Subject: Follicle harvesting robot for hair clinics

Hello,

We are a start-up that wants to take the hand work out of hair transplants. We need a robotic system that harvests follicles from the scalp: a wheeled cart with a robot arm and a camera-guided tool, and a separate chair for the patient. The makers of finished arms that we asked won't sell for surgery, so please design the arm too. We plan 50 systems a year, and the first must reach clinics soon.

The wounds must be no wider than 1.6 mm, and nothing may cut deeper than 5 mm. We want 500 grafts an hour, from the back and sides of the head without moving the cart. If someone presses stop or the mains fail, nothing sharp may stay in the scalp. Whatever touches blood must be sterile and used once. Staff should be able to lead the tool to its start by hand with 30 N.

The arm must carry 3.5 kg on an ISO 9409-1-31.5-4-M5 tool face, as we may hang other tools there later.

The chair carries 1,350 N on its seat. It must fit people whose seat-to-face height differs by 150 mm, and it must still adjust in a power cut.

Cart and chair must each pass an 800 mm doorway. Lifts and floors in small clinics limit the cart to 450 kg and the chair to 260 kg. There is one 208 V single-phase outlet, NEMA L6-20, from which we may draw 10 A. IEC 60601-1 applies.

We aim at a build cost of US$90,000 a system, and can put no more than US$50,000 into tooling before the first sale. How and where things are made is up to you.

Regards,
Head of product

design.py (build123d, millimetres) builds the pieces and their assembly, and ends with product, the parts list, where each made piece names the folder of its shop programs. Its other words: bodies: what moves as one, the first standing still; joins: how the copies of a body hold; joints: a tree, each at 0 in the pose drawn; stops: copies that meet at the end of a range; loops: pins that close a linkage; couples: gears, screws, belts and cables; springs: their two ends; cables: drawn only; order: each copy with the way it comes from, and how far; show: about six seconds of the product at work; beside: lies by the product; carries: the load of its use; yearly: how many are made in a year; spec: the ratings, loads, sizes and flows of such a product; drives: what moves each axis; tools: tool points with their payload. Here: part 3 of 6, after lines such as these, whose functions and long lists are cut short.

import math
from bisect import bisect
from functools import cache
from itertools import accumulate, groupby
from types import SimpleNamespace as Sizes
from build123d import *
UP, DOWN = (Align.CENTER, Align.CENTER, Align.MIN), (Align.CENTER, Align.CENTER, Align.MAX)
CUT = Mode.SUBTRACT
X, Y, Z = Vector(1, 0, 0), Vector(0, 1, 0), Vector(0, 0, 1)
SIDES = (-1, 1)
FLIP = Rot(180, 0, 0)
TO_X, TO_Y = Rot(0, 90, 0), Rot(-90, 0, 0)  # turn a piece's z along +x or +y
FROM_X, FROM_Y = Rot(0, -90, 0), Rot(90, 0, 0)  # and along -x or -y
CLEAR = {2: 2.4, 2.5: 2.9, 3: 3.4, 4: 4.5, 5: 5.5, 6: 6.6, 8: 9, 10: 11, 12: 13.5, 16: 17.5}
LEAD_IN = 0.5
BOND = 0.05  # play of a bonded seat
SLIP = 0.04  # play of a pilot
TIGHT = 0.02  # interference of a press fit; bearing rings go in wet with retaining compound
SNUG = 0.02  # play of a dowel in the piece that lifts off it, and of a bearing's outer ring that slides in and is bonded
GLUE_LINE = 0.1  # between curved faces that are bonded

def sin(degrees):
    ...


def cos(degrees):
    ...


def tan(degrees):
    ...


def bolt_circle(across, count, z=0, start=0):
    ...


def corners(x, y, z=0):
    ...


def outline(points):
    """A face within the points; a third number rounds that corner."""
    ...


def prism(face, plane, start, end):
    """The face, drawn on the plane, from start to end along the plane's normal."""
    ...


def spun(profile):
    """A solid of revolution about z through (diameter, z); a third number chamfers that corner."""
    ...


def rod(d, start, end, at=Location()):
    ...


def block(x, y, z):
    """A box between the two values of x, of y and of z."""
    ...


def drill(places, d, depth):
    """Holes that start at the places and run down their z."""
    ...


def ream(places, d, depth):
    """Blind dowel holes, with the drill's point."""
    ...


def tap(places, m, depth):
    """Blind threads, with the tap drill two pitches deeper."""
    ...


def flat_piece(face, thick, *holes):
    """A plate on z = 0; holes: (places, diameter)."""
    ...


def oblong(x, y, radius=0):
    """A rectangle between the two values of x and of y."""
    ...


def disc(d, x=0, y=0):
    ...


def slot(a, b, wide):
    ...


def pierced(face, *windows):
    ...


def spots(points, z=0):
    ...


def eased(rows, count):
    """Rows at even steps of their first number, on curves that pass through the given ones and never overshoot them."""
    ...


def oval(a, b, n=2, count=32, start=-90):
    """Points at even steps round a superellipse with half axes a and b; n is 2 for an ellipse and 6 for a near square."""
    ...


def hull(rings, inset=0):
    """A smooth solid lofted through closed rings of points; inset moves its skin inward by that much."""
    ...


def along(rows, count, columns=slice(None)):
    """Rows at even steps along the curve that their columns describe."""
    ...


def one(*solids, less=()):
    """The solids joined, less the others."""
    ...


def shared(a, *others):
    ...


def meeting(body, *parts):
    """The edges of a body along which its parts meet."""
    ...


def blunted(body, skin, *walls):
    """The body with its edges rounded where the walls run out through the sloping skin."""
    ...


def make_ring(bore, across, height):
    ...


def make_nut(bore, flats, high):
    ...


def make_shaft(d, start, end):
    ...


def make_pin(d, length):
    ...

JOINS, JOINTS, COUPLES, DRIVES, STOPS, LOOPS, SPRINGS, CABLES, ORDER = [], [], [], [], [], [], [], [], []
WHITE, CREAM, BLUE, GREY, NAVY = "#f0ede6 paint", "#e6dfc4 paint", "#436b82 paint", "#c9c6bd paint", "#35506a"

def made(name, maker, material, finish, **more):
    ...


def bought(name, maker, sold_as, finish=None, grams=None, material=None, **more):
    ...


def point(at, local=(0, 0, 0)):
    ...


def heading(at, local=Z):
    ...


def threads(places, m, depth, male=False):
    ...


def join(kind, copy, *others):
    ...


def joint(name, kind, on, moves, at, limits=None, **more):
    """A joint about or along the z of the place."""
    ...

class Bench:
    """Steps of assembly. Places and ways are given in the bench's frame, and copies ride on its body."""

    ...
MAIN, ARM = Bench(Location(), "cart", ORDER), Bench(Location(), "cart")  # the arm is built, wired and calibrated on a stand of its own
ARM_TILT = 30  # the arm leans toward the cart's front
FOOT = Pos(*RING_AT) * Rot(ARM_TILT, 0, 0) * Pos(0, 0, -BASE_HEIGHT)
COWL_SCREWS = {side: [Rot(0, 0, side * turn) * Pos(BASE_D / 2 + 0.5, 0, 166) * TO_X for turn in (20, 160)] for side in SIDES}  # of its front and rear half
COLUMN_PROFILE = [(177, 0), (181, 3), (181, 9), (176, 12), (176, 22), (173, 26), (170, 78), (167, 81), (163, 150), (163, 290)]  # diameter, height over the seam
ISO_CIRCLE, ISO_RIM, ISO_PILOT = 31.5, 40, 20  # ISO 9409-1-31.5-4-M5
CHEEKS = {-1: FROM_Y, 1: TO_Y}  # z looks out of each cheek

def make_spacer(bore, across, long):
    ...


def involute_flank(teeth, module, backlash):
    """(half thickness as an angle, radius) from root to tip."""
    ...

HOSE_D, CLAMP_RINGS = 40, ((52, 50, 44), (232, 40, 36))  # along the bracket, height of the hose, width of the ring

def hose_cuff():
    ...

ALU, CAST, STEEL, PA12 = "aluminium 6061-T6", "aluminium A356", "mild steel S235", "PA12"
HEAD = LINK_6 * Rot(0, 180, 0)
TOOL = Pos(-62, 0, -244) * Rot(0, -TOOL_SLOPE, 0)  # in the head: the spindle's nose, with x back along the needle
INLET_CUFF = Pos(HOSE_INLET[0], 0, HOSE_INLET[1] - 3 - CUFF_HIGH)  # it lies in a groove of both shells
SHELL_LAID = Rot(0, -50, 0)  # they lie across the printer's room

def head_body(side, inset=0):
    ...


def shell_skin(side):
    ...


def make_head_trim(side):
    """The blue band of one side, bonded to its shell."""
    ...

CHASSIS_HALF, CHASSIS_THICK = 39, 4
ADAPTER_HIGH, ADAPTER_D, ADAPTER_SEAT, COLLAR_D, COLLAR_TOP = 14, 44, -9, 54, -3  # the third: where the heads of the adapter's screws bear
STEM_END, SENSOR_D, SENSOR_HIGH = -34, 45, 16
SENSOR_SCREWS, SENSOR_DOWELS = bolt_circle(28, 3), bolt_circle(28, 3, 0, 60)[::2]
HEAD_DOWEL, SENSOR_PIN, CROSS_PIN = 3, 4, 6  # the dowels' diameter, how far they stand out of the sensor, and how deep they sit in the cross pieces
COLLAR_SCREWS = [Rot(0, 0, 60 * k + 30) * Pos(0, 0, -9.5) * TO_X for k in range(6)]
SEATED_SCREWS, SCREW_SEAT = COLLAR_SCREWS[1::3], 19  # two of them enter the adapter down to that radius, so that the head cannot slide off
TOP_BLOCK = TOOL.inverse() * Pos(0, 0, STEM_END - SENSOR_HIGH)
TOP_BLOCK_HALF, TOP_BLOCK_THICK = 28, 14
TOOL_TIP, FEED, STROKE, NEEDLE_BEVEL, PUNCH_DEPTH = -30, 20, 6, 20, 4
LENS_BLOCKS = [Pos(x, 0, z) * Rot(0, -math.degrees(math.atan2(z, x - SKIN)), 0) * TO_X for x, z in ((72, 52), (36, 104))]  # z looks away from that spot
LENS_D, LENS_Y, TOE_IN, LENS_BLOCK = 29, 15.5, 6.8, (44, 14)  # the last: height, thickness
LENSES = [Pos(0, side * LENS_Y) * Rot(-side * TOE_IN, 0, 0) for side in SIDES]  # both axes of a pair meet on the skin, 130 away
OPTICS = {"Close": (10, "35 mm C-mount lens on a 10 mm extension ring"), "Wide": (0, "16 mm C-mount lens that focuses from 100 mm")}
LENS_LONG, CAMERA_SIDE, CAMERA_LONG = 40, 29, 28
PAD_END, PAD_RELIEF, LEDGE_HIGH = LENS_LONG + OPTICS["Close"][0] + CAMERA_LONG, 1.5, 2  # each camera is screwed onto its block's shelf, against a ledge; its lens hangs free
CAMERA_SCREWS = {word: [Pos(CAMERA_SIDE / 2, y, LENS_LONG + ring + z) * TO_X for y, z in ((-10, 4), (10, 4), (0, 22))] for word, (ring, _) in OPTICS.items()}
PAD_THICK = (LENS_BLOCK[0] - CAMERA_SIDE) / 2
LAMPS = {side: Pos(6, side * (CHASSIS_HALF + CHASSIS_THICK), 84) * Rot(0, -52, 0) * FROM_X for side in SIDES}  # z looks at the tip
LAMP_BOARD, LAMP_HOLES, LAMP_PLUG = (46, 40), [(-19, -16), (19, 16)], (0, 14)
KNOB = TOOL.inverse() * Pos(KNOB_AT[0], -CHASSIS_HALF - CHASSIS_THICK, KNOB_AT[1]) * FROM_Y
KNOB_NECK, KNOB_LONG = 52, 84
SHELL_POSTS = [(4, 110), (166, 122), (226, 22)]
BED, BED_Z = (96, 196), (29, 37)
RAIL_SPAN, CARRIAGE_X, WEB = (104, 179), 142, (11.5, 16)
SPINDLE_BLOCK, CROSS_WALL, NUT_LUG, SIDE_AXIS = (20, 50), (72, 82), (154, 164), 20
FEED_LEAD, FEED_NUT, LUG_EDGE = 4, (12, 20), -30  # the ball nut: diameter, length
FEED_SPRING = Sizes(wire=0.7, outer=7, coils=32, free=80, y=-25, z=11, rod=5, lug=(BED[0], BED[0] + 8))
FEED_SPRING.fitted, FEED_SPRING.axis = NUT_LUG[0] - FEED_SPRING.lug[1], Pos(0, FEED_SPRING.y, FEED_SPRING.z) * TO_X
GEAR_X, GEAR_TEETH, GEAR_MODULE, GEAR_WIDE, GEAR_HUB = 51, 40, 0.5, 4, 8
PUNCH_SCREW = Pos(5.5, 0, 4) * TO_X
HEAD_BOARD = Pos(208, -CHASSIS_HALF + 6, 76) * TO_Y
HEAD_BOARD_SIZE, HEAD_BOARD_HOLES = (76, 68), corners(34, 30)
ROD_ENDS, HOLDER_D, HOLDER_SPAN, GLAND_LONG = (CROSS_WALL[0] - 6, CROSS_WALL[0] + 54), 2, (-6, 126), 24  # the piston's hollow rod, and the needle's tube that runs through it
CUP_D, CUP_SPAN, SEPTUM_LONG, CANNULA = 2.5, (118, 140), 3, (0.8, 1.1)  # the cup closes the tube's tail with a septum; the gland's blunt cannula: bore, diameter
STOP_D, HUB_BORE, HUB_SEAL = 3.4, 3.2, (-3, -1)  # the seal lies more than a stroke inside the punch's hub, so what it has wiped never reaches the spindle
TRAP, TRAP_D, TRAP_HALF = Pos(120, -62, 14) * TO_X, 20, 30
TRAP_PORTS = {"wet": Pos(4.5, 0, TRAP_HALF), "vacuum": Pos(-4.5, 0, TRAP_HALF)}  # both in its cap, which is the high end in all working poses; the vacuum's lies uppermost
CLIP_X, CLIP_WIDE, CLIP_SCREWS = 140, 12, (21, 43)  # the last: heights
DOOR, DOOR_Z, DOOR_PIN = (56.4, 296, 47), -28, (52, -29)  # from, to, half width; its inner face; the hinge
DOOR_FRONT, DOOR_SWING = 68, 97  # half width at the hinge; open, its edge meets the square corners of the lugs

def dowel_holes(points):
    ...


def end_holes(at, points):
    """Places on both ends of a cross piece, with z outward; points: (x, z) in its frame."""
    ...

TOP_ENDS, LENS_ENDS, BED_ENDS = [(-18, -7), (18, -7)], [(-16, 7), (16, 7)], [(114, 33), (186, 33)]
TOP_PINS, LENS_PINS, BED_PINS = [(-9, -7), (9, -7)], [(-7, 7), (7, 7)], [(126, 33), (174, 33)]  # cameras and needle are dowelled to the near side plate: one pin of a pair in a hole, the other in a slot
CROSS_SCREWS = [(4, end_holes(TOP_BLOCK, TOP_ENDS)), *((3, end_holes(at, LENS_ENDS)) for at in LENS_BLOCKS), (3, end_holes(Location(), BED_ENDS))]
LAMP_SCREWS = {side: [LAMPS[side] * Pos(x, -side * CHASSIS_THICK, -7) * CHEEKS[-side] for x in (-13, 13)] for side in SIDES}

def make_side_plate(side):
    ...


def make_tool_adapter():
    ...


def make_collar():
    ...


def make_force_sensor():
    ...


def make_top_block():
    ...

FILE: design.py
@cache
def make_lens_block():
    high, thick = LENS_BLOCK
    pad, bore = CAMERA_SIDE / 2, LENS_D + 1
    shelf = outline([(-CHASSIS_HALF, thick), (CHASSIS_HALF, thick), (CHASSIS_HALF - 3, PAD_END, 4), (3 - CHASSIS_HALF, PAD_END, 4)])
    ledge = outline([(*point(lens, (0, -side * pad, z))[1:], 2) for lens, side in zip(LENSES, SIDES) for z in (LENS_LONG + 2, PAD_END - 4)[::side]])
    with BuildPart() as lenses:
        Box(high, 2 * CHASSIS_HALF, thick, align=UP)
        add([prism(shelf, Plane.YZ, pad, high / 2), prism(ledge, Plane.YZ, pad - LEDGE_HIGH, pad)])
        add(block((pad, pad + PAD_RELIEF), (-CHASSIS_HALF, CHASSIS_HALF), (thick, LENS_LONG - 3)), mode=CUT)
        add([rod(bore, -3, thick + 3, at) for at in LENSES], mode=CUT)
        drill([lens * at * Pos(0, 0, PAD_THICK) for lens in LENSES for at in sum(CAMERA_SCREWS.values(), [])], CLEAR[3], PAD_THICK)
        ream([Pos(17.5, side * 34) * FLIP for side in SIDES], 2.8, 3)
        tap(sum(end_holes(Location(), LENS_ENDS).values(), []), 3, 7)
        dowel_holes(LENS_PINS)
    return lenses.part


@cache
def make_camera(word):
    half, front = CAMERA_SIDE / 2, LENS_LONG + OPTICS[word][0]
    with BuildPart() as camera:
        add(spun([(0, 4), (24, 4), (26, 1), (LENS_D, 1, LEAD_IN), (LENS_D, 24), (27, 24), (27, 27), (LENS_D, 27), (LENS_D, 34), (25.4, 34), (25.4, LENS_LONG), (0, LENS_LONG)]))  # C-mount lens
        if front > LENS_LONG:
            add(rod(28, LENS_LONG, front))  # extension ring
        add(prism(oblong((-half, half), (-half, half), 1), Plane.XY, front, front + CAMERA_LONG))
        add(block((-4, 4), (-7, 7), (front + CAMERA_LONG, front + CAMERA_LONG + 4)))
        drill(CAMERA_SCREWS[word], 3, 6)
    return camera.part


@cache
def make_lamp_holder(side):
    long, wide = LAMP_BOARD
    with BuildPart() as holder:
        add(block((-long / 2, long / 2), (0, side * (wide + 2)), (-5, -2.5)))
        add(block((-long / 2 + 4, long / 2 - 4), (0, side * 11), (-11, -3)))
        posts = [Pos(0, side * (wide / 2 + 1)) * Rot(0, 0, 90 - 90 * side) * at for at in spots(LAMP_HOLES)]
        add([rod(6.5, -9, 0, at) for at in posts])
        drill(posts, 1.7, 7)
        drill([Pos(x, 0, -7) * CHEEKS[-side] for x in (-13, 13)], 2.3, 8)
    return holder.part


@cache
def make_lamp_board():
    long, wide = LAMP_BOARD
    return flat_piece(oblong((-long / 2, long / 2), (-wide / 2, wide / 2), 1), 1.6, (spots(LAMP_HOLES), 2.4))


@cache
def make_head_board():
    long, wide = HEAD_BOARD_SIZE
    return flat_piece(oblong((-long / 2, long / 2), (-wide / 2, wide / 2), 1), 1.6, (HEAD_BOARD_HOLES, 3.2))


RAIL_HOLES = [Pos(RAIL_SPAN[0] + x, 0, 0) for x in (12.5, 62.5)]
CARRIAGE_HOLES = [Pos(CARRIAGE_X, 0, 0) * at for at in corners(7.5, 10)]
FEED_MOTOR = Pos(BED[1], -SIDE_AXIS, 0) * FROM_X
FEED_SCREWS = bolt_circle(17, 2)
VALVE_SCREWS = [Pos(x, 22, BED_Z[1]) for x in (160, 186)]
CARRIAGE_HALF, CARRIAGE_TOP, OVERRUN = 17.5, WEB[1] + 10, 0.5
SLIDE_STOPS = [Pos(x, 10.5, BED_Z[1]) for x in (CARRIAGE_X - CARRIAGE_HALF - FEED - OVERRUN - 2, CARRIAGE_X + CARRIAGE_HALF + OVERRUN + 2)]  # they keep the carriage on its rail
HOME_SWITCH, HOME_LONG = Pos(CARRIAGE_X + CARRIAGE_HALF - 3, -10, CARRIAGE_TOP + 0.6), 25  # it looks down at the carriage's tail, and is set by its thread


@cache
def make_slide_bed():
    with BuildPart() as bed:
        add(block(BED, (-CHASSIS_HALF, CHASSIS_HALF), BED_Z))
        add(block((BED[1] - 6, BED[1]), (-CHASSIS_HALF + 6, -7), (-13, BED_Z[0])))
        add(block(FEED_SPRING.lug, (FEED_SPRING.y - 6, FEED_SPRING.y + 6), (FEED_SPRING.z - 6, BED_Z[0])))
        add(rod(FEED_SPRING.rod - TIGHT, *FEED_SPRING.lug, FEED_SPRING.axis), mode=CUT)
        drill([at * Pos(0, 0, BED_Z[1]) for at in RAIL_HOLES] + VALVE_SCREWS, 3, BED_Z[1] - BED_Z[0])
        drill(SLIDE_STOPS, 4 - TIGHT, BED_Z[1] - BED_Z[0])
        add(rod(5, 0, HOME_LONG, HOME_SWITCH), mode=CUT)
        tap(sum(end_holes(Location(), BED_ENDS).values(), []), 3, 7)
        dowel_holes(BED_PINS)
        drill([FEED_MOTOR * Pos(0, 0, 6)], 10, 6)
        drill([FEED_MOTOR * at * Pos(0, 0, 6) for at in FEED_SCREWS], CLEAR[2.5], 6)
    return bed.part


@cache
def make_rail():
    with BuildPart() as rail:
        add(block(RAIL_SPAN, (-6, 6), (BED_Z[0] - 8, BED_Z[0])))
        mouths = [at * Pos(0, 0, BED_Z[0] - 8) * FLIP for at in RAIL_HOLES]
        drill(mouths, 3.5, 8)
        drill(mouths, 6, 4.5)
    return rail.part


@cache
def make_carriage():
    with BuildPart() as carriage:
        add(block((CARRIAGE_X - CARRIAGE_HALF, CARRIAGE_X + CARRIAGE_HALF), (-13.5, 13.5), (WEB[1], CARRIAGE_TOP)))
        add(block(RAIL_SPAN, (-6.05, 6.05), (BED_Z[0] - 8.05, BED_Z[0])), mode=CUT)
        drill([at * Pos(0, 0, WEB[1]) * FLIP for at in CARRIAGE_HOLES], 3, 4.5)
    return carriage.part


CLAMP_HOLES = [Pos(sum(CROSS_WALL) / 2, y, -12) * FLIP for y in (0, SIDE_AXIS)]

@cache
def make_spindle_carrier():
    with BuildPart() as carrier:
        add(prism(outline([(SPINDLE_BLOCK[0], -15), (NUT_LUG[0], -15, 5.5), (NUT_LUG[0], LUG_EDGE), (NUT_LUG[1], LUG_EDGE), (NUT_LUG[1], 15), (CROSS_WALL[1], 15, 5.5), (CROSS_WALL[1], SIDE_AXIS + 12),
                           (CROSS_WALL[0], SIDE_AXIS + 12), (CROSS_WALL[0], 15, 5.5), (SPINDLE_BLOCK[0], 15)]), Plane.XY, *WEB))
        add(block(SPINDLE_BLOCK, (-15, 15), (-12, WEB[0])))
        add(block(CROSS_WALL, (-15, SIDE_AXIS + 12), (-12, WEB[1])))
        add(block(NUT_LUG, (LUG_EDGE, -9), (-9, WEB[1])))
        front = SPINDLE_BLOCK[0]
        add(TO_X * spun([(0, front), (17, front), (16 + SNUG, front + LEAD_IN), (16 + SNUG, front + 28), (13.5, front + 28), (13.5, front + 30), (0, front + 30)]), mode=CUT)
        for y, d in ((0, 12.05), (SIDE_AXIS, 16.05)):
            add(rod(d, *CROSS_WALL, Pos(0, y, 0) * TO_X), mode=CUT)
        add([rod(FEED_NUT[0] + BOND, *NUT_LUG, Pos(0, -SIDE_AXIS, 0) * TO_X), rod(FEED_SPRING.rod + 0.5, *NUT_LUG, FEED_SPRING.axis)], mode=CUT)
        drill(CLAMP_HOLES, 3, 9)
        drill([at * Pos(0, 0, WEB[1]) for at in CARRIAGE_HOLES], CLEAR[3], WEB[1] - WEB[0])
    return carrier.part


SPINDLE_SEAT = 8.008  # m5, for two bearings 688


@cache
def make_spindle():
    front, seat = SPINDLE_BLOCK[0], SPINDLE_SEAT
    with BuildPart() as spindle:
        add(spun([(5 + BOND, 0), (11, 0, LEAD_IN), (11, front), (seat, front), (seat, GEAR_X + GEAR_HUB, LEAD_IN), (STOP_D + 0.3, GEAR_X + GEAR_HUB), (STOP_D + 0.3, 8), (5 + BOND, 8)]))
        drill([PUNCH_SCREW], 2, 3.5)
    return spindle.part


def gear_screw(bore):
    return Pos(bore / 2 + 3, 0, (GEAR_WIDE + GEAR_HUB) / 2) * TO_X


@cache
def make_spur_gear(bore):
    flank = involute_flank(GEAR_TEETH, GEAR_MODULE, 0.04)
    at = lambda k, a, r: (r * cos(360 * k / GEAR_TEETH + a), r * sin(360 * k / GEAR_TEETH + a))
    with BuildPart() as gear:
        with BuildSketch():
            with BuildLine():
                Polyline([at(k, side * a, r) for k in range(GEAR_TEETH) for side in SIDES for a, r in flank[::-side]], close=True)
            make_face()
        extrude(amount=GEAR_WIDE)
        add(rod(bore + 6, GEAR_WIDE, GEAR_HUB))
        drill([Pos(0, 0, GEAR_HUB)], bore + TIGHT, GEAR_HUB)
        drill([gear_screw(bore)], 2, 3.5)
    return gear.part


@cache
def make_punch_hub():
    """A cone that ends in the punch's shoulder."""
    with BuildPart() as hub:
        add(spun([(1.45, TOOL_TIP + PUNCH_DEPTH), (3, TOOL_TIP + PUNCH_DEPTH), (8, -4), (8, 0), (5, 0), (5, 7, 0.3), (HUB_BORE, 7), (HUB_BORE, HUB_SEAL[0]), (2.5, HUB_SEAL[0]), (2.5, -14), (1.45, -14)]))
    return hub.part


@cache
def make_hub_seal():
    """Its lip shuts the gap between needle and punch."""
    front, back = HUB_SEAL
    with BuildPart() as seal:
        add(spun([(HUB_BORE - SNUG, front), (HUB_BORE - SNUG, back), (HOLDER_D + 0.4, back), (HOLDER_D - 0.1, front + 0.5), (HOLDER_D - 0.1, front)]))
    return seal.part


@cache
def make_needle():
    """1 mm tube, ground from two sides to two prongs; the tip is z = 0."""
    with BuildPart() as needle:
        add(make_ring(0.8, 1, 36))
        add(prism(outline([(0, 0), (1, 0), (1, 1 / tan(NEEDLE_BEVEL))]), Plane.XZ, -1, 1), mode=CUT)
        add(prism(outline([(0, 0), (-1, 0), (-1, 1 / tan(NEEDLE_BEVEL))]), Plane.XZ, -1, 1), mode=CUT)
    return needle.part


@cache
def make_needle_cylinder():
    with BuildPart() as cylinder:
        add(spun([(4.1, 0), (12, 0, LEAD_IN), (12, 40, LEAD_IN), (4.1, 40), (4.1, 26), (8, 26), (8, 22 - STROKE), (4.1, 22 - STROKE)]))
    return cylinder.part


@cache
def make_needle_piston():
    with BuildPart() as piston:
        front, tail = (x - CROSS_WALL[0] for x in ROD_ENDS)
        add(spun([(CUP_D + 0.05, front, 0.2), (4, front), (4, 22), (7.9, 22), (7.9, 26), (4, 26), (4, tail), (CUP_D + 0.05, tail)]))
    return piston.part


@cache
def make_needle_gland():
    """Its cap is turned by hand, and squeezes a silicone ring onto the needle's cup; its cannula opens the septum."""
    grip, room, tail, (bore, cannula) = CUP_D - 0.04, CUP_D + 0.3, CUP_SPAN[1] - ROD_ENDS[1] + 0.5, CANNULA
    with BuildPart() as gland:
        add(spun([(room, 0), (10, 0, 1), (10, 9), (7, 9), (7, 17), (3.4, 17), (3, GLAND_LONG), (bore, GLAND_LONG), (bore, 9), (cannula, 9), (cannula, tail), (room, tail), (room, 8), (grip, 8), (grip, 3), (room, 3)]))
    return gland.part


@cache
def make_trap():
    """It holds 14 ml below its outlet."""
    end = TRAP_HALF
    with BuildPart() as trap:
        add(spun([(0, -end), (TRAP_D, -end, 2), (TRAP_D, end, 2), (0, end)]))
        add(spun([(0, 1 - end), (TRAP_D - 2, 1 - end, 1.5), (TRAP_D - 2, end - 1, 1.5), (0, end - 1)]), mode=CUT)
        add([rod(4, -16, 10, TRAP_PORTS["wet"]), rod(4, 0, 10, TRAP_PORTS["vacuum"])])
        drill([at * Pos(0, 0, 10) for at in TRAP_PORTS.values()], 2, 26)
    return trap.part


@cache
def make_trap_clip():
    """In the tool's frame. Its jaws open toward the side hatch."""
    (_, y, z), plate, (low, high) = TRAP.position, -CHASSIS_HALF - CHASSIS_THICK, CLIP_SCREWS
    mouth = outline([(y, z - 9.4), (y - 5, z - 9.4), (y - 12, z - 12), (y - 12, z + 12), (y - 5, z + 9.4), (y, z + 9.4)])
    jaws = pierced(disc(TRAP_D + 3.4, y, z), disc(TRAP_D + 0.1, y, z), mouth)
    with BuildPart() as clip:
        add([prism(face, Plane.YZ, CLIP_X - CLIP_WIDE / 2, CLIP_X + CLIP_WIDE / 2) for face in (jaws, oblong((plate - 8, plate), (z - 3, high + 4)))])
        drill([Pos(CLIP_X, plate, height) * TO_Y for height in (low, high)], 2.3, 6.5)
    return clip.part


@cache
def make_can_motor(d, long, shaft, pilot=0):
    """Its front face is z = 0."""
    with BuildPart() as motor:
        add(spun([(shaft + 0.1, 0), (d, 0, LEAD_IN), (d, -long + 12), (d - 1, -long + 12), (d - 1, -long, 1), (0, -long), (0, -10), (shaft + 0.1, -10)]))
        if pilot:
            add(make_ring(shaft + 0.1, pilot - SLIP, 2))
            drill(FEED_SCREWS, 2.5, 5)
    return motor.part


@cache
def make_air_valve():
    with BuildPart() as valve:
        add(block((-17, 17), (-7, 7), (0, 4)))
        add(block((-9, 9), (-7, 7), (4, 26)))
        drill([Pos(x, 0, 4) for x in (-13, 13)], CLEAR[3], 4)
    return valve.part


@cache
def make_knob():
    """The operator leads the head by it; z = 0 lies on the near side plate."""
    with BuildPart() as knob:
        add(spun([(0, 0), (12, 0), (12, KNOB_NECK + 4), (17, KNOB_NECK + 4), (17, KNOB_LONG - 12), (26, KNOB_LONG - 5), (0, KNOB_LONG - 5)]))
        add(prism(outline([(-40, 26, 17), (0, 31, 120), (40, 26, 17), (0, -46, 17)]), Plane.XY, KNOB_LONG - 6, KNOB_LONG))
        fillet(knob.faces().sort_by(Axis.Z)[-1].edges(), 3)
        drill([FLIP], 3.4, 14)
    return knob.part


SIDE_HATCH, HATCH_GAP = ((56, 176), (-4, 30)), 0.5  # along the needle, and up
HATCH_MAGNETS = [TOOL * Pos(x, -76, sum(SIDE_HATCH[1]) / 2) * FROM_Y for x in (SIDE_HATCH[0][0] + 7, SIDE_HATCH[0][1] - 7)]


def hatch_way(less):
    (x0, x1), (z0, z1) = SIDE_HATCH
    return TOOL * prism(oblong((x0 + less, x1 - less), (z0 + less, z1 - less), 2.5 - less), Plane.XZ, 50, 130)


@cache
def make_side_hatch():
    """Closes the way to the trap. It lies on two magnets, and tips out when its lower edge is pushed."""
    with BuildPart() as hatch:
        add(one(shared(shell_skin(-1), hatch_way(HATCH_GAP)), *(shared(rod(10, 0, 40, at), head_body(-1, 1)) for at in HATCH_MAGNETS)))
        add([rod(6.1, 0, 3, at) for at in HATCH_MAGNETS], mode=CUT)
    return hatch.part


def shell_posts(side):
    return [TOOL * Pos(x, side * (CHASSIS_HALF + CHASSIS_THICK), z) * CHEEKS[side] for x, z in SHELL_POSTS]


@cache
def make_head_shell(side):
    first, last, half = DOOR
    posts = shell_posts(side)
    lug = TOOL * prism(outline([(DOOR_PIN[0] - 4, -21), (DOOR_PIN[0] - 4, DOOR_PIN[1] - 4), (DOOR_PIN[0] + 4, DOOR_PIN[1] - 4, 3.9), (DOOR_PIN[0] + 4, -21)]), Plane.XZ, -side * 22, -side * 30)
    catch = TOOL * Pos(last - 14, side * 20, DOOR_Z)
    with BuildPart() as shell:
        add(one(shell_skin(side), *(shared(rod(13 if side > 0 else 9, 0, 90, at), head_body(side, 1)) for at in posts), lug, rod(12, 0, 8, catch)))
        add(TOOL * prism(oblong((first + 16, last - 28), (-half + 12, half - 12), 8), Plane.XY, -40, -15), mode=CUT)
        add(rod(2.92, -40, 40, TOOL * Pos(DOOR_PIN[0], 0, DOOR_PIN[1]) * TO_Y), mode=CUT)
        add(rod(6.1, 0, 3, catch), mode=CUT)
        if side > 0:
            add([rod(8.5, 4, 99, at) for at in posts] + [rod(CLEAR[4], 0, 4, at) for at in posts], mode=CUT)
        else:
            drill([at * FLIP for at in posts], 2.8, 12)
            add(rod(13, 0, 99, TOOL * KNOB), mode=CUT)
            add(hatch_way(0), mode=CUT)
            for at, out in zip(HATCH_MAGNETS, SIDES):
                add(one(at * block((-6 * out, 12 * out), (-6, 6), (-5, 0)), shared(at * block((7.5 * out, 12 * out), (-6, 6), (-1, 40)), head_body(side, 1))))
                drill([at], 6.1, 3)
    with BuildPart() as laid:
        add(SHELL_LAID * shell.part)
    return laid.part


@cache
def make_head_door():
    first, last, half = DOOR
    with BuildPart() as door:
        add(prism(outline([(first, -DOOR_FRONT, 14), (last, -half, 10), (last, half, 10), (first, DOOR_FRONT, 14)]), Plane.XY, DOOR_Z - 4, DOOR_Z))
        for y in ((-21.7, 21.7), (30.3, 37), (-37, -30.3)):
            add([rod(6.2, *y, Pos(DOOR_PIN[0], 0, DOOR_PIN[1]) * TO_Y), block((DOOR_PIN[0], first + 1), y, (DOOR_Z - 4, DOOR_Z))])
        add([block((first + 22, last - 34), (y - 1.2, y + 1.2), (DOOR_Z - 1, DOOR_Z + 5)) for y in (-28, 0, 28)])
        add(rod(3.3, -40, 40, Pos(DOOR_PIN[0], 0, DOOR_PIN[1]) * TO_Y), mode=CUT)
        drill([Pos(last - 14, side * 20, DOOR_Z) for side in SIDES], 6.1, 3)
        add([block((DOOR_PIN[0] - 4, first + 4), (-11, 11), (DOOR_Z - 5, DOOR_Z + 3)), prism(oblong((first + 14, first + 120), (-48, 48), 10), Plane.XY, DOOR_Z - 4, DOOR_Z - 2.8)], mode=CUT)
        drill([Pos(last - 70, side * 17, DOOR_Z) for side in SIDES], 3, 4)
    return door.part


def fit_head():
    black, clear = "black anodised aluminium", "anodised aluminium"
    slide, head, along = Bench(HEAD * TOOL, "slide"), Bench(HEAD * TOOL, "flange"), lambda x, y=0: Pos(x, y, 0) * TO_X

    def pin_ends(bench, piece, at, pins, body=None):
        for hole in end_holes(at, pins)[-1]:
            bench.pin(HEAD_DOWEL, CROSS_PIN + CHASSIS_THICK, hole * Pos(0, 0, -CROSS_PIN), heading(hole), piece, body=body)

    # The slide: rail, carrier, spindle, spin motor, cylinder and valve
    rail = "miniature profile rail and carriage 12, 75 long"
    bed = slide.put(made("Slide bed", make_slide_bed, ALU, black), body="flange")
    pin_ends(slide, bed, Location(), BED_PINS, "flange")
    guide = slide.unit([(bought("Rail", make_rail, rail, "steel", 48, "stainless steel"), "flange"),
                        (bought("Carriage block", make_carriage, rail, "steel", 34, "stainless steel", threads=threads([at * Pos(0, 0, WEB[1]) * FLIP for at in CARRIAGE_HOLES], 3, 4.5)), "slide")], way=-Z)
    slide.screws(3, 10, [at * Pos(0, 0, BED_Z[0] - 3.5) * FLIP for at in RAIL_HOLES], "flange")
    for at in SLIDE_STOPS:
        slide.pin(4, 16, at * FLIP, Z, bed, body="flange")
    fine = lambda male, long: [{"male": male, "d": 5, "pitch": 0.5, "from": [0, 0, 0], "to": [0, 0, long]}]
    slide.put(bought("Home switch", lambda: make_shaft(5, 0, HOME_LONG), "inductive proximity switch M5 x 0.5, range 1.5, 24 V", "nickel", 4, "stainless steel", threads=fine(True, HOME_LONG)), HOME_SWITCH, travel=20, body="flange")
    slide.put(bought("Home switch nut", lambda: make_nut(5, 7, 2.5), "sensor nut M5 x 0.5", "nickel", None, "brass", threads=fine(False, 2.5)), HOME_SWITCH * Pos(0, 0, BED_Z[1] - HOME_SWITCH.position.Z), travel=20, body="flange")
    screw = f"ball screw 5 x {FEED_LEAD} with its nut, on a 22 mm coreless servo motor, 24 V 15 W, 0.027 N m, with 3.3 V encoder"
    carrier = slide.put(made("Spindle carrier", make_spindle_carrier, ALU, black), way=-Z)
    slide.screws(3, 8, [at * Pos(0, 0, WEB[0]) * FLIP for at in CARRIAGE_HOLES])
    nut = slide.put(bought("Feed nut", lambda: make_ring(5.1, *FEED_NUT), screw, "bright steel", 13, "stainless steel"), along(NUT_LUG[0], -SIDE_AXIS), -X, 25)
    feed = slide.unit([(bought("Feed motor", lambda: make_can_motor(22, 52, 5, 10), screw, "black paint", 95, "steel", threads=threads(FEED_SCREWS, 2.5, 5)), "flange"),
                       (bought("Feed screw", lambda: make_shaft(5, -9.9, 68), screw, "bright steel", 11, "stainless steel"), "feed screw")], FEED_MOTOR, X, 80)
    slide.screws(2.5, 10, [FEED_MOTOR * at * Pos(0, 0, 6) for at in FEED_SCREWS], "flange")
    s = FEED_SPRING
    spring = slide.put(made("Feed spring", lambda: make_ring(s.outer - 2 * s.wire, s.outer, s.fitted), "spring steel", "bright steel"), s.axis * Pos(0, 0, s.lug[1]), -Y, 30, "flange")
    slide.put(bought("Spring rod", lambda: make_pin(s.rod, 70), f"hardened and ground shaft {s.rod} x 70", "bright steel", None, "steel"), s.axis * Pos(0, 0, s.lug[0]), -X, 150, "flange")
    join("press", "Spring rod-1", bed)
    SPRINGS.append({"copy": spring, "from": ["flange", point(slide.frame * s.axis, (0, 0, s.lug[1]))], "to": ["slide", point(slide.frame * s.axis, (0, 0, NUT_LUG[0]))]})
    quill, front = Bench(HEAD * TOOL, "spindle"), SPINDLE_BLOCK[0]
    spindle = quill.put(made("Spindle", make_spindle, "stainless steel 303", "stainless steel"), TO_X)
    rings = [quill.bearing("688", along(front), X, "spindle", "slide", 45)]
    quill.put(made("Spindle spacer", lambda: make_spacer(8.1, 10, 18), "stainless steel 303", "stainless steel"), along(front + 5), X, 45)
    rings.append(quill.bearing("688", along(front + 23), X, "spindle", "slide", 45))
    slide.group("spindle", quill, -X, 70)
    wheel = slide.put(made("Spindle gear", lambda: make_spur_gear(8), "brass C360", "brass"), along(GEAR_X), [(GEAR_HUB + 1, 0, 0), (0, 0, -30)], body="spindle")
    slide.screws(2, 3, [along(GEAR_X) * gear_screw(8)], "spindle", kind="Set screw")
    meshed = along(GEAR_X, SIDE_AXIS) * Rot(0, 0, 180 / GEAR_TEETH)
    pinion = slide.put(made("Spin pinion", lambda: make_spur_gear(3), "stainless steel 303", "stainless steel"), meshed, Y, 30, "spin pinion")
    spinner = "DC gear motor 16, 24 V 8 W, 800 rpm, with 3.3 V encoder"
    spin = slide.unit([(bought("Spin motor", lambda: make_can_motor(16, 52, 3), spinner, "steel", 55, "steel"), "slide"),
                       (bought("Spin motor shaft", lambda: make_shaft(3, -9.9, 9), spinner, "bright steel", 1, "steel"), "spin pinion")], Pos(GEAR_X + 9, SIDE_AXIS, 0) * FROM_X, X, 40)
    slide.screws(2, 3, [meshed * gear_screw(3)], "spin pinion", kind="Set screw")
    cylinder = "air cylinder, bore 8, stroke 6, spring return, hollow rod, with position sensor"
    firing = slide.unit([(bought("Needle cylinder", make_needle_cylinder, cylinder, "stainless steel", 22, "stainless steel"), "slide"),
                         (bought("Needle piston", make_needle_piston, cylinder, "bright steel", 5, "stainless steel"), "needle")], along(CROSS_WALL[0]), X, 60)
    slide.screws(3, 6, [at * Pos(0, 0, 6 - 12 + d / 2) for at, d in zip(CLAMP_HOLES, (12, 16))], kind="Set screw")
    slide.put(bought("Needle valve", make_air_valve, "solenoid air valve 3/2, 24 V 1 W", "black plastic", 25, "PBT"), VALVE_SCREWS[0] * Pos(13, 0, 0), body="flange")
    slide.screws(3, 10, [at * Pos(0, 0, 4) for at in VALVE_SCREWS], "flange")
    join("glue", nut, carrier), join("press", spindle, *(inner for inner, _ in rings)), join("glue", carrier, *(outer for _, outer in rings))

    # The chassis is built on the near side plate, and takes the near shell before the far plate closes it
    plate = lambda side: Pos(0, side * (CHASSIS_HALF + CHASSIS_THICK / 2) + CHASSIS_THICK / 2, 0) * FROM_Y

    def close(side):
        for m, ends in CROSS_SCREWS:
            head.screws(m, 4 + 2 * m, [at * Pos(0, 0, CHASSIS_THICK) for at in ends[side]])

    def side_plate(side, word):
        bench = Bench(HEAD * TOOL, "flange")
        bench.put(made(f"{word} side plate", lambda: make_side_plate(side), ALU, black), plate(side), Y * side)
        if side < 0:
            bench.put(made("Trap clip", make_trap_clip, PA12, "black plastic"), way=-Y)
            bench.screws(2.9, 9.5, [Pos(CLIP_X, -CHASSIS_HALF, z) * TO_Y for z in CLIP_SCREWS], kind="Tapping screw")
        lamp = bench.at(HEAD * TOOL * LAMPS[side])
        lamp.put(made(f"{word} lamp holder", lambda: make_lamp_holder(side), PA12, "black plastic"), way=Y * side)
        bench.screws(2.9, 9.5, LAMP_SCREWS[side], kind="Tapping screw")
        board = Pos(0, side * (LAMP_BOARD[1] / 2 + 1)) * Rot(0, 0, 90 - 90 * side)
        lamp.put(made("Lamp board", make_lamp_board, "FR4", "black"), board)
        lamp.screws(2.2, 6.5, [board * at for at in spots(LAMP_HOLES, 1.6)], kind="Tapping screw")
        head.group(f"{word.lower()} plate", bench, Y * side, 60)

    def shell(side, word):
        bench = Bench(HEAD, "flange")
        half = bench.put(made(f"{word} shell", lambda: make_head_shell(side), PA12, CREAM), SHELL_LAID.inverse())
        join("glue", bench.put(made(f"{word} trim", lambda: make_head_trim(side), PA12, BLUE), SHELL_LAID.inverse(), Y * side, 120), half)
        magnets = [bench.put(magnet, at, heading(at, -Z), 10) for at in [TOOL * Pos(DOOR[1] - 14, side * 20, DOOR_Z), *[at * FLIP for at in HATCH_MAGNETS] * (side < 0)]]
        join("glue", half, *magnets)
        head.group(f"{word.lower()} shell", bench, Y * side, 130)
        return half, *magnets

    magnet = bought("Door magnet", lambda: make_shaft(6, 0, 3), "MAGNET 6x3")
    side_plate(-1, "Near")
    board = head.at(HEAD * TOOL * HEAD_BOARD)
    for at in HEAD_BOARD_HOLES:
        board.put(bought("Board spacer", lambda: make_ring(3.2, 6, 6), "spacer sleeve 3.2 x 6 x 6", "white plastic", None, "PA6"), at * Pos(0, 0, -6))
    board.put(made("Head board", make_head_board, "FR4", "green"), travel=90)
    board.screws(3, 12, [at * Pos(0, 0, 1.6) for at in HEAD_BOARD_HOLES])
    stem = Bench(HEAD, "flange")
    sensor = stem.put(bought("Force sensor", make_force_sensor, "six-axis force and torque sensor 45, 5 V", "aluminium", 92, "aluminium",
                             threads=threads([at * Pos(0, 0, SENSOR_HIGH) for at in SENSOR_SCREWS] + [at * FLIP for at in SENSOR_SCREWS], 4, 7)), Pos(0, 0, STEM_END - SENSOR_HIGH))
    for at in SENSOR_DOWELS:
        for z, way in ((STEM_END, Z), (STEM_END - SENSOR_HIGH, -Z)):
            stem.pin(HEAD_DOWEL, 2 * SENSOR_PIN, at * Pos(0, 0, z - SENSOR_PIN), way, sensor)
    pin_ends(stem, stem.put(made("Top block", make_top_block, ALU, black), TOOL * TOP_BLOCK, -Z), TOOL * TOP_BLOCK, TOP_PINS)
    stem.screws(4, 20, [TOOL * TOP_BLOCK * at * Pos(0, 0, -TOP_BLOCK_THICK) * FLIP for at in SENSOR_SCREWS])
    stem.put(made("Collar", make_collar, "stainless steel 303", "stainless steel"))
    stem.screws(4, 16, [at * Pos(0, 0, -ADAPTER_HIGH - 10) for at in SENSOR_SCREWS])
    head.group("stem", stem, Y, 90)
    for word, at in zip(("Close", "Wide"), LENS_BLOCKS):
        pair = Bench(HEAD * TOOL * at, "flange")
        pin_ends(pair, pair.put(made("Lens block", make_lens_block, ALU, clear)), Location(), LENS_PINS)
        sold_as = f"GigE machine vision camera 29 x 29, 2/3 inch, powered over its network lead, 2.5 W, with {OPTICS[word][1]}"
        camera = bought(f"{word} camera", lambda word=word: make_camera(word), sold_as, "black paint", 105 + OPTICS[word][0], "aluminium", threads=threads(CAMERA_SCREWS[word], 3, 6))
        for lens in LENSES:
            pair.put(camera, lens, heading(lens), PAD_END)
            pair.screws(3, 12, [lens * screw * Pos(0, 0, PAD_THICK) for screw in CAMERA_SCREWS[word]])
        head.group(f"{word.lower()} cameras", pair, Y, 90)
    head.group("slide", slide, Y, 90)
    close(-1)
    near = shell(-1, "Near")
    head.screws(3.5, 13, [TOOL.inverse() * at * Pos(0, 0, -CHASSIS_THICK) * FLIP for at in shell_posts(-1)], kind="Tapping screw")
    head.put(made("Knob", make_knob, PA12, "#a9a6a6 paint"), KNOB, -Y, 80)
    head.screws(4.2, 16, [KNOB * Pos(0, 0, -CHASSIS_THICK) * FLIP], kind="Tapping screw")
    side_plate(1, "Far")
    close(1)
    head.put(hose_cuff(), TOOL.inverse() * INLET_CUFF, Y, 60)
    far = shell(1, "Far")
    head.screws(4, 8, [TOOL.inverse() * at * Pos(0, 0, 4) for at in shell_posts(1)])
    lid = Bench(HEAD * TOOL, "door")
    door = lid.put(made("Head door", make_head_door, PA12, CREAM))
    for side in SIDES:
        catch = lid.put(magnet, Pos(DOOR[1] - 14, side * 20, DOOR_Z - 3), travel=10)
        join("glue", catch, door)

    # All that blood touches is sterile and used once. Needle and punch go in from the front, the gland through the door, and the trap through the side hatch.
    # The septum shuts as the gland comes off, so the needle's tail is closed and dry when it passes piston and spindle, on its way in and out
    lance, tip, cover = Bench(HEAD * TOOL, "needle"), Bench(HEAD * TOOL, "spindle"), Bench(HEAD, "flange")
    holder = lance.put(made("Needle holder", lambda: make_ring(1.1, HOLDER_D, HOLDER_SPAN[1] - HOLDER_SPAN[0]), "stainless steel 304", "stainless steel"), along(HOLDER_SPAN[0]))
    needle = lance.put(made("Needle", make_needle, "stainless steel 304", "stainless steel"), along(TOOL_TIP + 3), -X, 20)
    stop = lance.put(made("Needle stop", lambda: make_ring(HOLDER_D + 0.1, STOP_D, 6), "stainless steel 304", "stainless steel"), along(ROD_ENDS[0] - 6), X, 85)
    cup = lance.put(made("Septum cup", lambda: make_ring(HOLDER_D + 0.1, CUP_D, CUP_SPAN[1] - CUP_SPAN[0]), "stainless steel 304", "stainless steel"), along(CUP_SPAN[0]), X, 20)
    septum = bought("Septum", lambda: make_ring(CANNULA[1] - 0.1, HOLDER_D + 0.1 - SNUG, SEPTUM_LONG), "single-use self-closing split septum 2.1 x 3", "#c4201c rubber", None, "silicone")  # drawn open
    join("glue", holder, needle, stop, cup), join("glue", lance.put(septum, along(CUP_SPAN[1] - SEPTUM_LONG), X, 10), cup)
    head.group("needle", lance, -X, 150)
    gland = bought("Needle gland", make_needle_gland, "single-use Tuohy-Borst clamp adapter for 2.5 mm tube, with blunt cannula and hose barb", "clear", None, "PC")
    join("clamp", head.put(gland, along(ROD_ENDS[1]), [(16, 0, 0), (0, 0, -50)], body="needle"), cup)
    hub = tip.put(made("Punch hub", make_punch_hub, "stainless steel 303", "stainless steel"), TO_X)
    join("glue", tip.put(made("Punch", lambda: make_ring(1.1, 1.4, 16), "stainless steel 304", "stainless steel"), along(TOOL_TIP), -X, 20), hub)
    join("glue", tip.put(bought("Hub seal", make_hub_seal, "single-use lip seal 2 x 3.2 x 2", "#c4201c rubber", None, "silicone"), TO_X, X, 15), hub)
    head.group("punch", tip, -X, 50)
    head.screws(2, 3, [TO_X * PUNCH_SCREW], "spindle", kind="Set screw", lock=None)
    trap = bought("Graft trap", make_trap, "single-use suction trap 15 ml with 3 mm tube; in its cap an inlet with dip tube and an outlet with hydrophobic bacterial filter", "clear", 8, "PC")
    join("snap", head.put(trap, TRAP, -Y, 50), "Trap clip-1")
    hatch = cover.put(made("Side hatch", make_side_hatch, PA12, CREAM))
    for at, mate in zip(HATCH_MAGNETS, near[2:]):
        held = cover.put(magnet, at, Y, 10)
        join("glue", held, hatch), join("magnet", held, mate)
    head.group("side hatch", cover, -Y, 30)
    head.group("door", lid, -Z, 30)
    for side, (half, *_) in zip(SIDES, (near, far)):
        head.pin(3, 24, Pos(DOOR_PIN[0], side * 12, DOOR_PIN[1]) * CHEEKS[side], Y * side, half)

    main = MAIN.at(HEAD, "flange")
    main.pin(5, 12, Pos(-ISO_CIRCLE / 2, 0, -6), -Z, "Tool flange-1")
    main.put(made("Tool adapter", make_tool_adapter, "stainless steel 303", "stainless steel"), way=-Z, travel=20)
    main.screws(5, 18, [at * FLIP for at in bolt_circle(ISO_CIRCLE, 4, ADAPTER_SEAT, 45)], then=[(0, 0, -10)])
    main.group("head", head, -Z, 30)
    main.screws(5, 8, [at * Pos(0, 0, SCREW_SEAT + 8) for at in SEATED_SCREWS], kind="Set screw")
    main.screws(5, 6, [at * Pos(0, 0, (ADAPTER_D - SLIP) / 2 + 6) for at in COLLAR_SCREWS[0::3] + COLLAR_SCREWS[2::3]], kind="Set screw")

    # Two pairs of magnets, face to face, hold the door shut with about 16 N; its weight pulls on them with under 1 N
    joint("door", "hinge", "flange", "door", HEAD * TOOL * Pos(DOOR_PIN[0], 0, DOOR_PIN[1]) * TO_Y, (0, DOOR_SWING), holds_by=[catch, far[1]])
    STOPS.extend([{"joint": "door", "at": 0, "between": [catch, far[1]]}, {"joint": "door", "at": DOOR_SWING, "between": [door, far[0]]}])
    forward = HEAD * TOOL * FROM_X
    joint("punch feed", "slide", "flange", "slide", forward, (0, FEED))
    joint("feed motor", "hinge", "flange", "feed screw", HEAD * TOOL * FEED_MOTOR)
    joint("punch spin", "hinge", "slide", "spindle", forward)
    joint("spin motor", "hinge", "slide", "spin pinion", HEAD * TOOL * Pos(0, SIDE_AXIS, 0) * FROM_X)
    joint("needle feed", "slide", "slide", "needle", forward, (0, STROKE))
    COUPLES.extend([{"follows": "feed motor", "drive": "punch feed", "ratio": -360 / FEED_LEAD, "between": [feed[1], nut], "unit": True},
                    {"follows": "spin motor", "drive": "punch spin", "ratio": -1, "between": [pinion, wheel]}])
    # The feed's motor and screw give 38 N, of which the return spring takes 15 at most
    # The needle's air is at 276 kPa: 10.4 N on the 38 mm2 round the piston's rod, of which the return spring takes about 1.4
    DRIVES.extend([{"joint": "punch feed", "by": feed, "rated": 20, "peak": 50, "speed": 100}, {"joint": "punch spin", "by": spin, "rated": 0.05, "peak": 0.12, "speed": 4800},
                   {"joint": "needle feed", "by": firing, "rated": 9, "peak": 10, "speed": 500}])


# ================================================================ Cart: the front panel is y = 0

CART_HALF, CART_LONG, PANEL, FRONT_HALF = 311, 1062, 4, 285
PANEL_FOOT, PANEL_TOP, CORNER = 150, 850, 16
TOP_SLOPE = 12
TOP = Pos(0, 0, PANEL_TOP + 2) * Rot(TOP_SLOPE, 0, 0)  # the plane of the top cover's rim
TOP_WALL, TOP_HALF = 3.8, 304
TOP_ROWS = [(-40, 180, 3), (80, 182, 3), (300, 180, 3.1), (540, 178, 3.2), (760, 180, 3.5), (930, 177, 3.7), (1030, 164, 3.7), (1130, 140, 3.7)]  # y, height, fullness
TOP_FRONT = Pos(0, 8, 0) * Rot(-23, 0, 0) * FROM_Y  # the front and rear walls in the rim's frame; z looks out, y up
TOP_REAR = Pos(0, 1080, 0) * Rot(0, 0, 180) * Rot(-8, 0, 0) * FROM_Y
TOP_EDGE, TOP_BLEND, BROW_THICK = 12, 10, 2
RIDGE_X = -118
RIDGE_ROWS = [(140, 124, 252), (260, 122, 252), (400, 118, 246), (660, 108, 215), (880, 96, 181), (980, 90, 150)]  # y, half width, height
ARM_HOLE = (RIDGE_X, 150, 234)  # x, y, diameter
HATCHES = {"Front": [(95, 112, 25), (268, 98, 25), (268, 262, 20), (88, 270, 20)], "Rear": [(88, 296, 15), (268, 288, 15), (268, 690, 15), (72, 690, 15)]}
HATCH_LAP, HATCH_SEAM = 6, 0.8
WELL_FLOORS, WELL_WALL, WELL_FLANGE = {"Front": 70, "Rear": 85}, 3, 9  # under each hatch is a closed well, which keeps hands and spills from the mains units
RELEASE_AT = {"Brake selector": (150, 165), "Brake release button": (150, 220)}  # on the front well's floor
HOSE_OUTLET, STOP_AT, JACK_AT, JACK_Z, JACK_D = (-150, 400), (-104, 858), (10, 330), 181, 14  # on the top cover


def arch(half, high, n, y, x=0, drop=30, lean=0.05, count=48):
    return [(x + u * (1 - lean * (v - drop) / half), y, v - drop) for u, v in oval(half, high + drop, n, count)]


@cache
def top_dome(inset=0, front=0):
    """The top cover without its ridge, running on below the rim; front moves its front wall out."""
    body = hull([arch(TOP_HALF, high, n, y, count=64) for y, high, n in eased(TOP_ROWS, 16)], inset)
    body = one(body, less=[block((-400, 400), (-100, 1200), (-14, -400)), TOP_FRONT * block((-400, 400), (-200, 400), (front - inset, 300)), TOP_REAR * block((-400, 400), (-200, 400), (-inset, 300))])
    ends = [edge for edge in body.edges() if edge.bounding_box().max.Z > 50 and edge.bounding_box().size.X > 100]
    return body.solid().fillet(TOP_EDGE - inset, ends)


@cache
def top_ridge(inset=0):
    body = hull([arch(half, high, 7, y, RIDGE_X, -110, 0.2) for y, half, high in eased(RIDGE_ROWS, 12)], inset)
    return one(body, less=[block((-400, 400), (0, 1200), (70, -400)), Pos(0, RIDGE_ROWS[0][0] + 8 + inset, 100) * Rot(-8, 0, 0) * block((-400, 400), (0, -100), (-100, 300))])


def blended(a, b, radius):
    body = one(a, b).solid()
    return body.fillet(radius, meeting(body, a, b))


@cache
def top_body(inset=0):
    return blended(top_dome(inset), top_ridge(inset), TOP_BLEND + inset)


def hatch_outline(name, grown=0):
    return offset(outline(HATCHES[name]), grown, mode=Mode.PRIVATE).face() if grown else outline(HATCHES[name])


def top_openings():
    x, y, d = ARM_HOLE
    return [Pos(x, y) * Face(Wire.make_circle(d / 2)), *(hatch_outline(name, HATCH_SEAM) for name in HATCHES),
            *(Pos(*at) * Face(Wire.make_circle(d / 2)) for at, d in ((HOSE_OUTLET, HOSE_D + 4), (STOP_AT, 36), (JACK_AT, JACK_D)))]


@cache
def make_top_cover():
    with BuildPart() as cover:
        add(one(top_body(), less=[top_body(TOP_WALL), block((-400, 400), (-100, 1200), (0.5, -50)), *(prism(face, Plane.XY, 30, 300) for face in top_openings())]))
    return cover.part


HATCH_LAID, WELL_LAID = Rot(65, -15, 0), {"Front": Location(), "Rear": Rot(5, -50, 95)}


def hatch_column(name, grown, floor=20):
    return prism(hatch_outline(name, grown), Plane.XY, floor, 300)


@cache
def make_hatch(name):
    """A lid that lies flush in the top cover, on its well's flange, with a lip in the well's mouth."""
    finger = Pos(228, 172) * Face(Wire([Edge.make_ellipse(9, 20)])) if name == "Front" else slot((268, 450), (268, 560), 2 * HATCH_LAP)
    rim, plug = prism(pierced(hatch_outline(name), finger), Plane.XY, 20, 300), hatch_column(name, -HATCH_LAP - 0.5)
    under, lip_end = top_dome(TOP_WALL), top_dome(TOP_WALL + 6)
    lid = one(shared(top_dome(), rim), less=[under])
    if name == "Front":
        lid = blunted(lid, top_dome(), prism(finger, Plane.XY, 20, 300))
    lip = one(shared(one(plug, less=[hatch_column(name, -HATCH_LAP - 3, 10)]), top_dome(1)), less=[lip_end])
    with BuildPart() as hatch:
        add(HATCH_LAID * one(blunted(lid, under, rim), blunted(lip, lip_end, plug)))
    return hatch.part


@cache
def make_well(name):
    """Its flange is bonded under the top cover all round."""
    floor, under, back = WELL_FLOORS[name], top_dome(TOP_WALL + GLUE_LINE), top_dome(TOP_WALL + WELL_WALL)
    rim, mouth = hatch_column(name, WELL_FLANGE), hatch_column(name, -HATCH_LAP, floor)
    tub = one(one(shared(under, rim), less=[back]), shared(under, hatch_column(name, WELL_WALL - HATCH_LAP, floor - WELL_WALL)), less=[mouth])
    with BuildPart() as well:
        add(blunted(blunted(tub, back, rim), under, mouth))
        if name == "Front":
            drill(spots(RELEASE_AT.values(), floor), PANEL_HOLE, WELL_WALL)
    with BuildPart() as laid:
        add(WELL_LAID[name] * well.part)
    return laid.part


COWL_ROWS = [(15, 133, 158), (120, 137, 148), (196, 138, 142), (224, 136, 140), (237, 128, 137), (243, 114, 133), (251, 103, 129), (264, 97, 126)]  # height, radius, middle y
COWL_TILT, COWL_WALL, COWL_SEAM, COWL_SEAT = ARM_TILT - TOP_SLOPE, 3, 0.8, 4.5
NECK = TOP.inverse() * FOOT

@cache
def cowl_body(inset=0):
    return hull([[(RIDGE_X + u, y + v * cos(tilt), z + v * sin(tilt)) for u, v in oval(radius, radius)]
                 for z, radius, y in along(COWL_ROWS, 30) for tilt in [COWL_TILT * max((z - 120) / (COWL_ROWS[-1][0] - 120), 0) ** 2]], inset)


@cache
def make_cowl(side):
    """Its halves are screwed to the arm's base; the arm's bolts and plugs lie behind them."""
    seats = [NECK * at for at in COWL_SCREWS[side]]
    shell = one(cowl_body(), less=[cowl_body(COWL_WALL), rod(COLUMN_PROFILE[1][0] + 4, 150, 250, NECK), blended(top_dome(-GLUE_LINE, BROW_THICK), top_ridge(-SADDLE_THICK - 3 * GLUE_LINE), TOP_BLEND)])
    with BuildPart() as cowl:
        add(one(shell, *(shared(rod(16, 0, 60, at), cowl_body(1)) for at in seats), less=[NECK * block((-200, 200), (side * COWL_SEAM / 2, -side * 300), (-200, 300))]))
        add([at * spun([(0, 0), (CLEAR[5], 0), (CLEAR[5], COWL_SEAT), (10.5, COWL_SEAT), (10.5, 70), (0, 70)]) for at in seats], mode=CUT)
    return cowl.part


BROW_MARGIN = 17


@cache
def make_brow():
    high, n = TOP_ROWS[0][1:]
    points = [(x, z / cos(23)) for x, _, z in arch(TOP_HALF - BROW_MARGIN + 3, high - BROW_MARGIN + 5, n, 0, count=64) if z > -25]
    with BuildPart() as brow:
        with BuildSketch():
            with BuildLine():
                Spline(points)
                Line(points[-1], points[0])
            make_face()
            with Locations((0, 0)):
                Rectangle(700, 60, align=(Align.CENTER, Align.MAX), mode=CUT)
            with Locations((RIDGE_X, 215)):
                Ellipse(112, 152, mode=CUT)
        extrude(amount=BROW_THICK)
    return brow.part


RAIL_PATH = (846, 21, 2600, 20.5)  # height at the front, slope there, radius, and the angle that it turns through
RAIL_HIGH, RAIL_THICK, RAIL_LEAD = 54, 16, 150
RAIL_X = CART_HALF + RAIL_THICK / 2
RAIL_START = Pos(0, 6, RAIL_PATH[0] + 12) * Rot(RAIL_PATH[1], 0, 0)


def on_rail(along):
    """The place on a side rail's middle line, so far from its front end."""
    radius, turn = RAIL_PATH[2], math.degrees(max(along - RAIL_LEAD, 0) / RAIL_PATH[2])
    return RAIL_START * Pos(0, min(along, RAIL_LEAD), -radius) * Rot(-turn, 0, 0) * Pos(0, 0, radius)


RAIL_LONG = RAIL_LEAD + math.radians(RAIL_PATH[3]) * RAIL_PATH[2]
RAIL_SCREWS = (60, 400, 720, 1040)


@cache
def make_side_rail(side):
    with BuildPart() as rail:
        with BuildLine():
            ends = [on_rail(s).position for s in (0, RAIL_LEAD, RAIL_LONG / 2, RAIL_LONG)]
            Line(*ends[:2])
            ThreePointArc(*ends[1:])
        with BuildSketch(Plane(RAIL_START * FROM_Y)):
            RectangleRounded(RAIL_THICK, RAIL_HIGH, 7)
        sweep()
        tap([on_rail(s) * Pos(-side * RAIL_THICK / 2, 0, 0) * (FROM_X if side > 0 else TO_X) for s in RAIL_SCREWS], 5, 9)
    return rail.part


HANDLE_Z, HANDLE_OUT, HANDLE_HIGH, HANDLE_THICK, HANDLE_BEND = 840, 44, 54, 24, 30
HANDLE_STUB, POST_X, POST_FRONT = 263, 283, 28


HANDLE_STUBS = [Pos(side * HANDLE_STUB, POST_FRONT, 0) * TO_Y for side in SIDES]


def handle_outer(extra=0):
    x, end = RAIL_X, extra - 2
    with BuildPart() as handle:
        with BuildLine():
            FilletPolyline((-x, end), (-x, -HANDLE_OUT), (x, -HANDLE_OUT), (x, end), radius=HANDLE_BEND)
        with BuildSketch(Plane.XZ.offset(-end)):
            with Locations((-x, 0)):
                Ellipse(HANDLE_THICK / 2, HANDLE_HIGH / 2)
        sweep()
        add([at * spun([(0, -POST_FRONT - HANDLE_OUT), (20, -POST_FRONT - HANDLE_OUT), (20, extra), (0, 1.4 * extra)]) for at in HANDLE_STUBS])
    return handle.part


@cache
def make_handle():
    with BuildPart() as handle:
        add(handle_outer())
        tap(HANDLE_STUBS, 8, 18)
    return handle.part


SIDE_EDGE = [(22, 150), (400, 303), (745, 456), (CART_LONG - 4, 640)]  # where the cream panel ends over the blue skirt
VENT_AT = (590, 750)


def side_panel_face():
    top = [tuple((on_rail(s) * Pos(0, 0, 18)).position)[1:] for s in (RAIL_LONG - 22, RAIL_LONG / 2, RAIL_LEAD, 28)]
    with BuildSketch(mode=Mode.PRIVATE) as sketch:
        with BuildLine():
            ThreePointArc(SIDE_EDGE[0], SIDE_EDGE[2], SIDE_EDGE[3])
            Polyline(SIDE_EDGE[3], (SIDE_EDGE[3][0], top[0][1]), top[0])
            ThreePointArc(*top[:3])
            Polyline(top[2], top[3], (top[3][0], PANEL_TOP), (CORNER + PANEL, PANEL_TOP), (CORNER + PANEL, PANEL_FOOT), SIDE_EDGE[0])
        make_face()
        with Locations(VENT_AT):
            for turn in range(0, 360, 90):
                for k in range(12):
                    with Locations(Rot(0, 0, turn) * Pos(52 + 13 * k, 0)):
                        SlotOverall(50 - 2 * k, 6, rotation=90, mode=CUT)
    return sketch.sketch.face()


@cache
def make_side_panel(side):
    """Flat, with its front edge bent hot round the corner."""
    x, middle = CART_HALF - CORNER - PANEL, CORNER + PANEL
    with BuildPart() as panel:
        add(prism(side_panel_face(), Plane.YZ, CART_HALF - PANEL, CART_HALF))
        add(shared(one(rod(2 * middle, PANEL_FOOT, PANEL_TOP, Pos(x, middle)), less=[rod(2 * CORNER, 0, 999, Pos(x, middle))]), block((x, 400), (0, middle), (0, 999))))
        add(block((FRONT_HALF + 1, x), (0, PANEL), (PANEL_FOOT, PANEL_TOP)))
        drill([Pos(CART_HALF - PANEL, 0, 0) * on_rail(s) * FROM_X for s in RAIL_SCREWS], 6.6, PANEL)  # the panel may grow along the rail
        if side < 0:
            mirror(about=Plane.YZ, mode=Mode.REPLACE)
    return panel.part


@cache
def make_front_panel():
    return flat_piece(pierced(oblong((-FRONT_HALF, FRONT_HALF), (PANEL_FOOT, PANEL_TOP)), *(slot((side * HANDLE_STUB, HANDLE_Z), (side * HANDLE_STUB, PANEL_TOP + 9), 23) for side in SIDES)), PANEL)


SKIRT_LOW, SKIRT_ARCH = 40, 140
SKIRT = [(30, SKIRT_ARCH + 12), (196, SKIRT_ARCH + 12, 40), (200, SKIRT_LOW, 10), (660, SKIRT_LOW, 10), (664, SKIRT_ARCH + 12, 40), (CART_LONG - 6, SKIRT_ARCH + 12), (CART_LONG - 6, 690), (740, 505), (390, 345), (30, 195)]


@cache
def make_side_skirt():
    return flat_piece(outline(SKIRT), PANEL)


@cache
def make_front_skirt():
    return flat_piece(outline([(-124, 62, 6), (124, 62, 6), (134, 112, 60), (172, 148), (172, 200), (-172, 200), (-172, 148), (-134, 112, 60)]), PANEL)


# ---------------------------------------------------------------- Frame: a weldment of square tube and plate

FLOOR_Z, FLOOR_THICK, SHELF_Z, SHELF_THICK, FRAME_SHEET = 155, 20, 519, 6, 5
DECK_Z = FLOOR_Z + FLOOR_THICK
POST, POST_WALL, STANDOFF = 40, 3, 24
GROMMET_HOLE, GROMMET_HEAD, STUD_NECK = 13, 2, 7
POSTS = {"Front": (POST_FRONT + POST / 2, (275, 760)), "Middle": (540, (260, 600, 880)), "Rear": (1032, (260, 760, 1000))}  # y, heights of the side panel's fixings
FRONT_SCREWS, REAR_SCREWS, REAR_Y = (220, 700), (220, 480, 740, 1030), POSTS["Rear"][0] + POST / 2
UNDER_TOP = TOP * Pos(0, 0, -FRAME_SHEET)
ARM_PLATE_D, ARM_PLATE_THICK, PEDESTAL_D, PEDESTAL_WALL = 236, 20, 127, 6
ARM_PLATE = FOOT * Pos(0, 0, -ARM_PLATE_THICK)
PEDESTAL_AT = Pos(ARM_PLATE.position.X, ARM_PLATE.position.Y, DECK_Z)
CASTOR_AT = {(-232, 75): 0, (232, 75): 90, (-232, 775): 90, (232, 775): 90}  # the way that each trails
FEET_AT, FOOT_BOSS, FOOT_THREAD = [(-77, 55), (77, 55)], 62, 28  # the boss ends level with the skirt, so that a spanner reaches foot and lock nut from the front
BALLAST, BALLAST_BOLTS = ((-235, 235), (260, 1000)), [Pos(0, y) for y in (285, 640, 975)]
UNITS = {  # x, y; width, length, height; grams; what it is
    "Transformer": (-112, 410, 180, 220, 150, 28000, "medical isolation transformer 208 V to 230 V, 2 kVA, with thermal fuse"),
    "Battery unit": (135, 800, 150, 380, 220, 17000, "uninterruptible supply 230 V 1 kVA with sealed batteries and remote on-off input"),
    "Vacuum pump": (135, 400, 120, 240, 190, 7500, "oil-free piston vacuum pump 230 V 120 W on rubber mounts"),
    "Compressor": (-140, 650, 120, 240, 190, 7500, "oil-free piston compressor 230 V 150 W on rubber mounts"),
    "Air set": (-140, 888, 70, 220, 200, 2800, "air service unit: receiver 0.6 l, pressure switch 3.5 to 5 bar with unloader, safety relief valve 6 bar, filter, regulator 2.8 bar and 24 V 2 W vent valve"),
    "Vacuum set": (-10, 735, 50, 140, 150, 900, "vacuum control unit: electronic regulator 0 to 90 kPa with sensor, 24 V 3 W; 3/2 suction valve 24 V 2 W that vents when off; filter"),
    "Arm controller": (-85, 570, 258, 520, 200, 31000, "six-axis servo controller 230 V 1.7 kVA with input current limit, brake outputs and brake release input"),
    "Computer": (160, 500, 120, 400, 330, 11000, "industrial vision computer 230 V 300 W with four powered GigE ports, CAN, serial, and 24 V inputs and outputs"),
    "Power supply": (-140, 935, 115, 140, 60, 1100, "enclosed medical power supply 230 V to 24 V 5 A"),
    "Relay panel": (90, 930, 200, 130, 110, 2400, "two-channel safety relay 24 V with 6 A contacts, three 16 A contactors, two 10 A pump relays, a 10 A breaker and terminals"),
}
ON_SHELF = ("Arm controller", "Computer", "Power supply", "Relay panel")
EARTH_STUD = Pos(-150, 1025, DECK_Z)
UNIT_FOOT, SHELF_WAY, FROM_REAR = 3, 846, (0, 1150, 0)
COVER_FEET = {"Front": (TOP_FRONT, (70, 180)), "Rear": (TOP_REAR, (-150, 150))}  # the wall, and x along it
FOOT_REACH = 32


def unit_holes(name):
    wide, long = UNITS[name][2:4]
    return corners(wide / 2 + 10, long / 2 - 20, UNIT_FOOT)


def unit_place(name):
    return Pos(*UNITS[name][:2], SHELF_Z + SHELF_THICK if name in ON_SHELF else DECK_Z + FLOOR_THICK)


def unit_threads(on_shelf):
    return [unit_place(name) * at for name in UNITS if (name in ON_SHELF) == on_shelf for at in unit_holes(name)], 6


def cover_feet(name):
    """In the rim's frame: on the rim under the wall's outer face, with y looking inward."""
    wall, places = COVER_FEET[name]
    return [Pos(x, wall.position.Y) * Rot(0, 0, 180 * (name == "Rear")) for x in places]


@cache
def make_floor_plate():
    return flat_piece(oblong((-295, 295), (10, REAR_Y), 12), FLOOR_THICK, (spots(CASTOR_AT), 16), (BALLAST_BOLTS, 12), ([EARTH_STUD], 6))
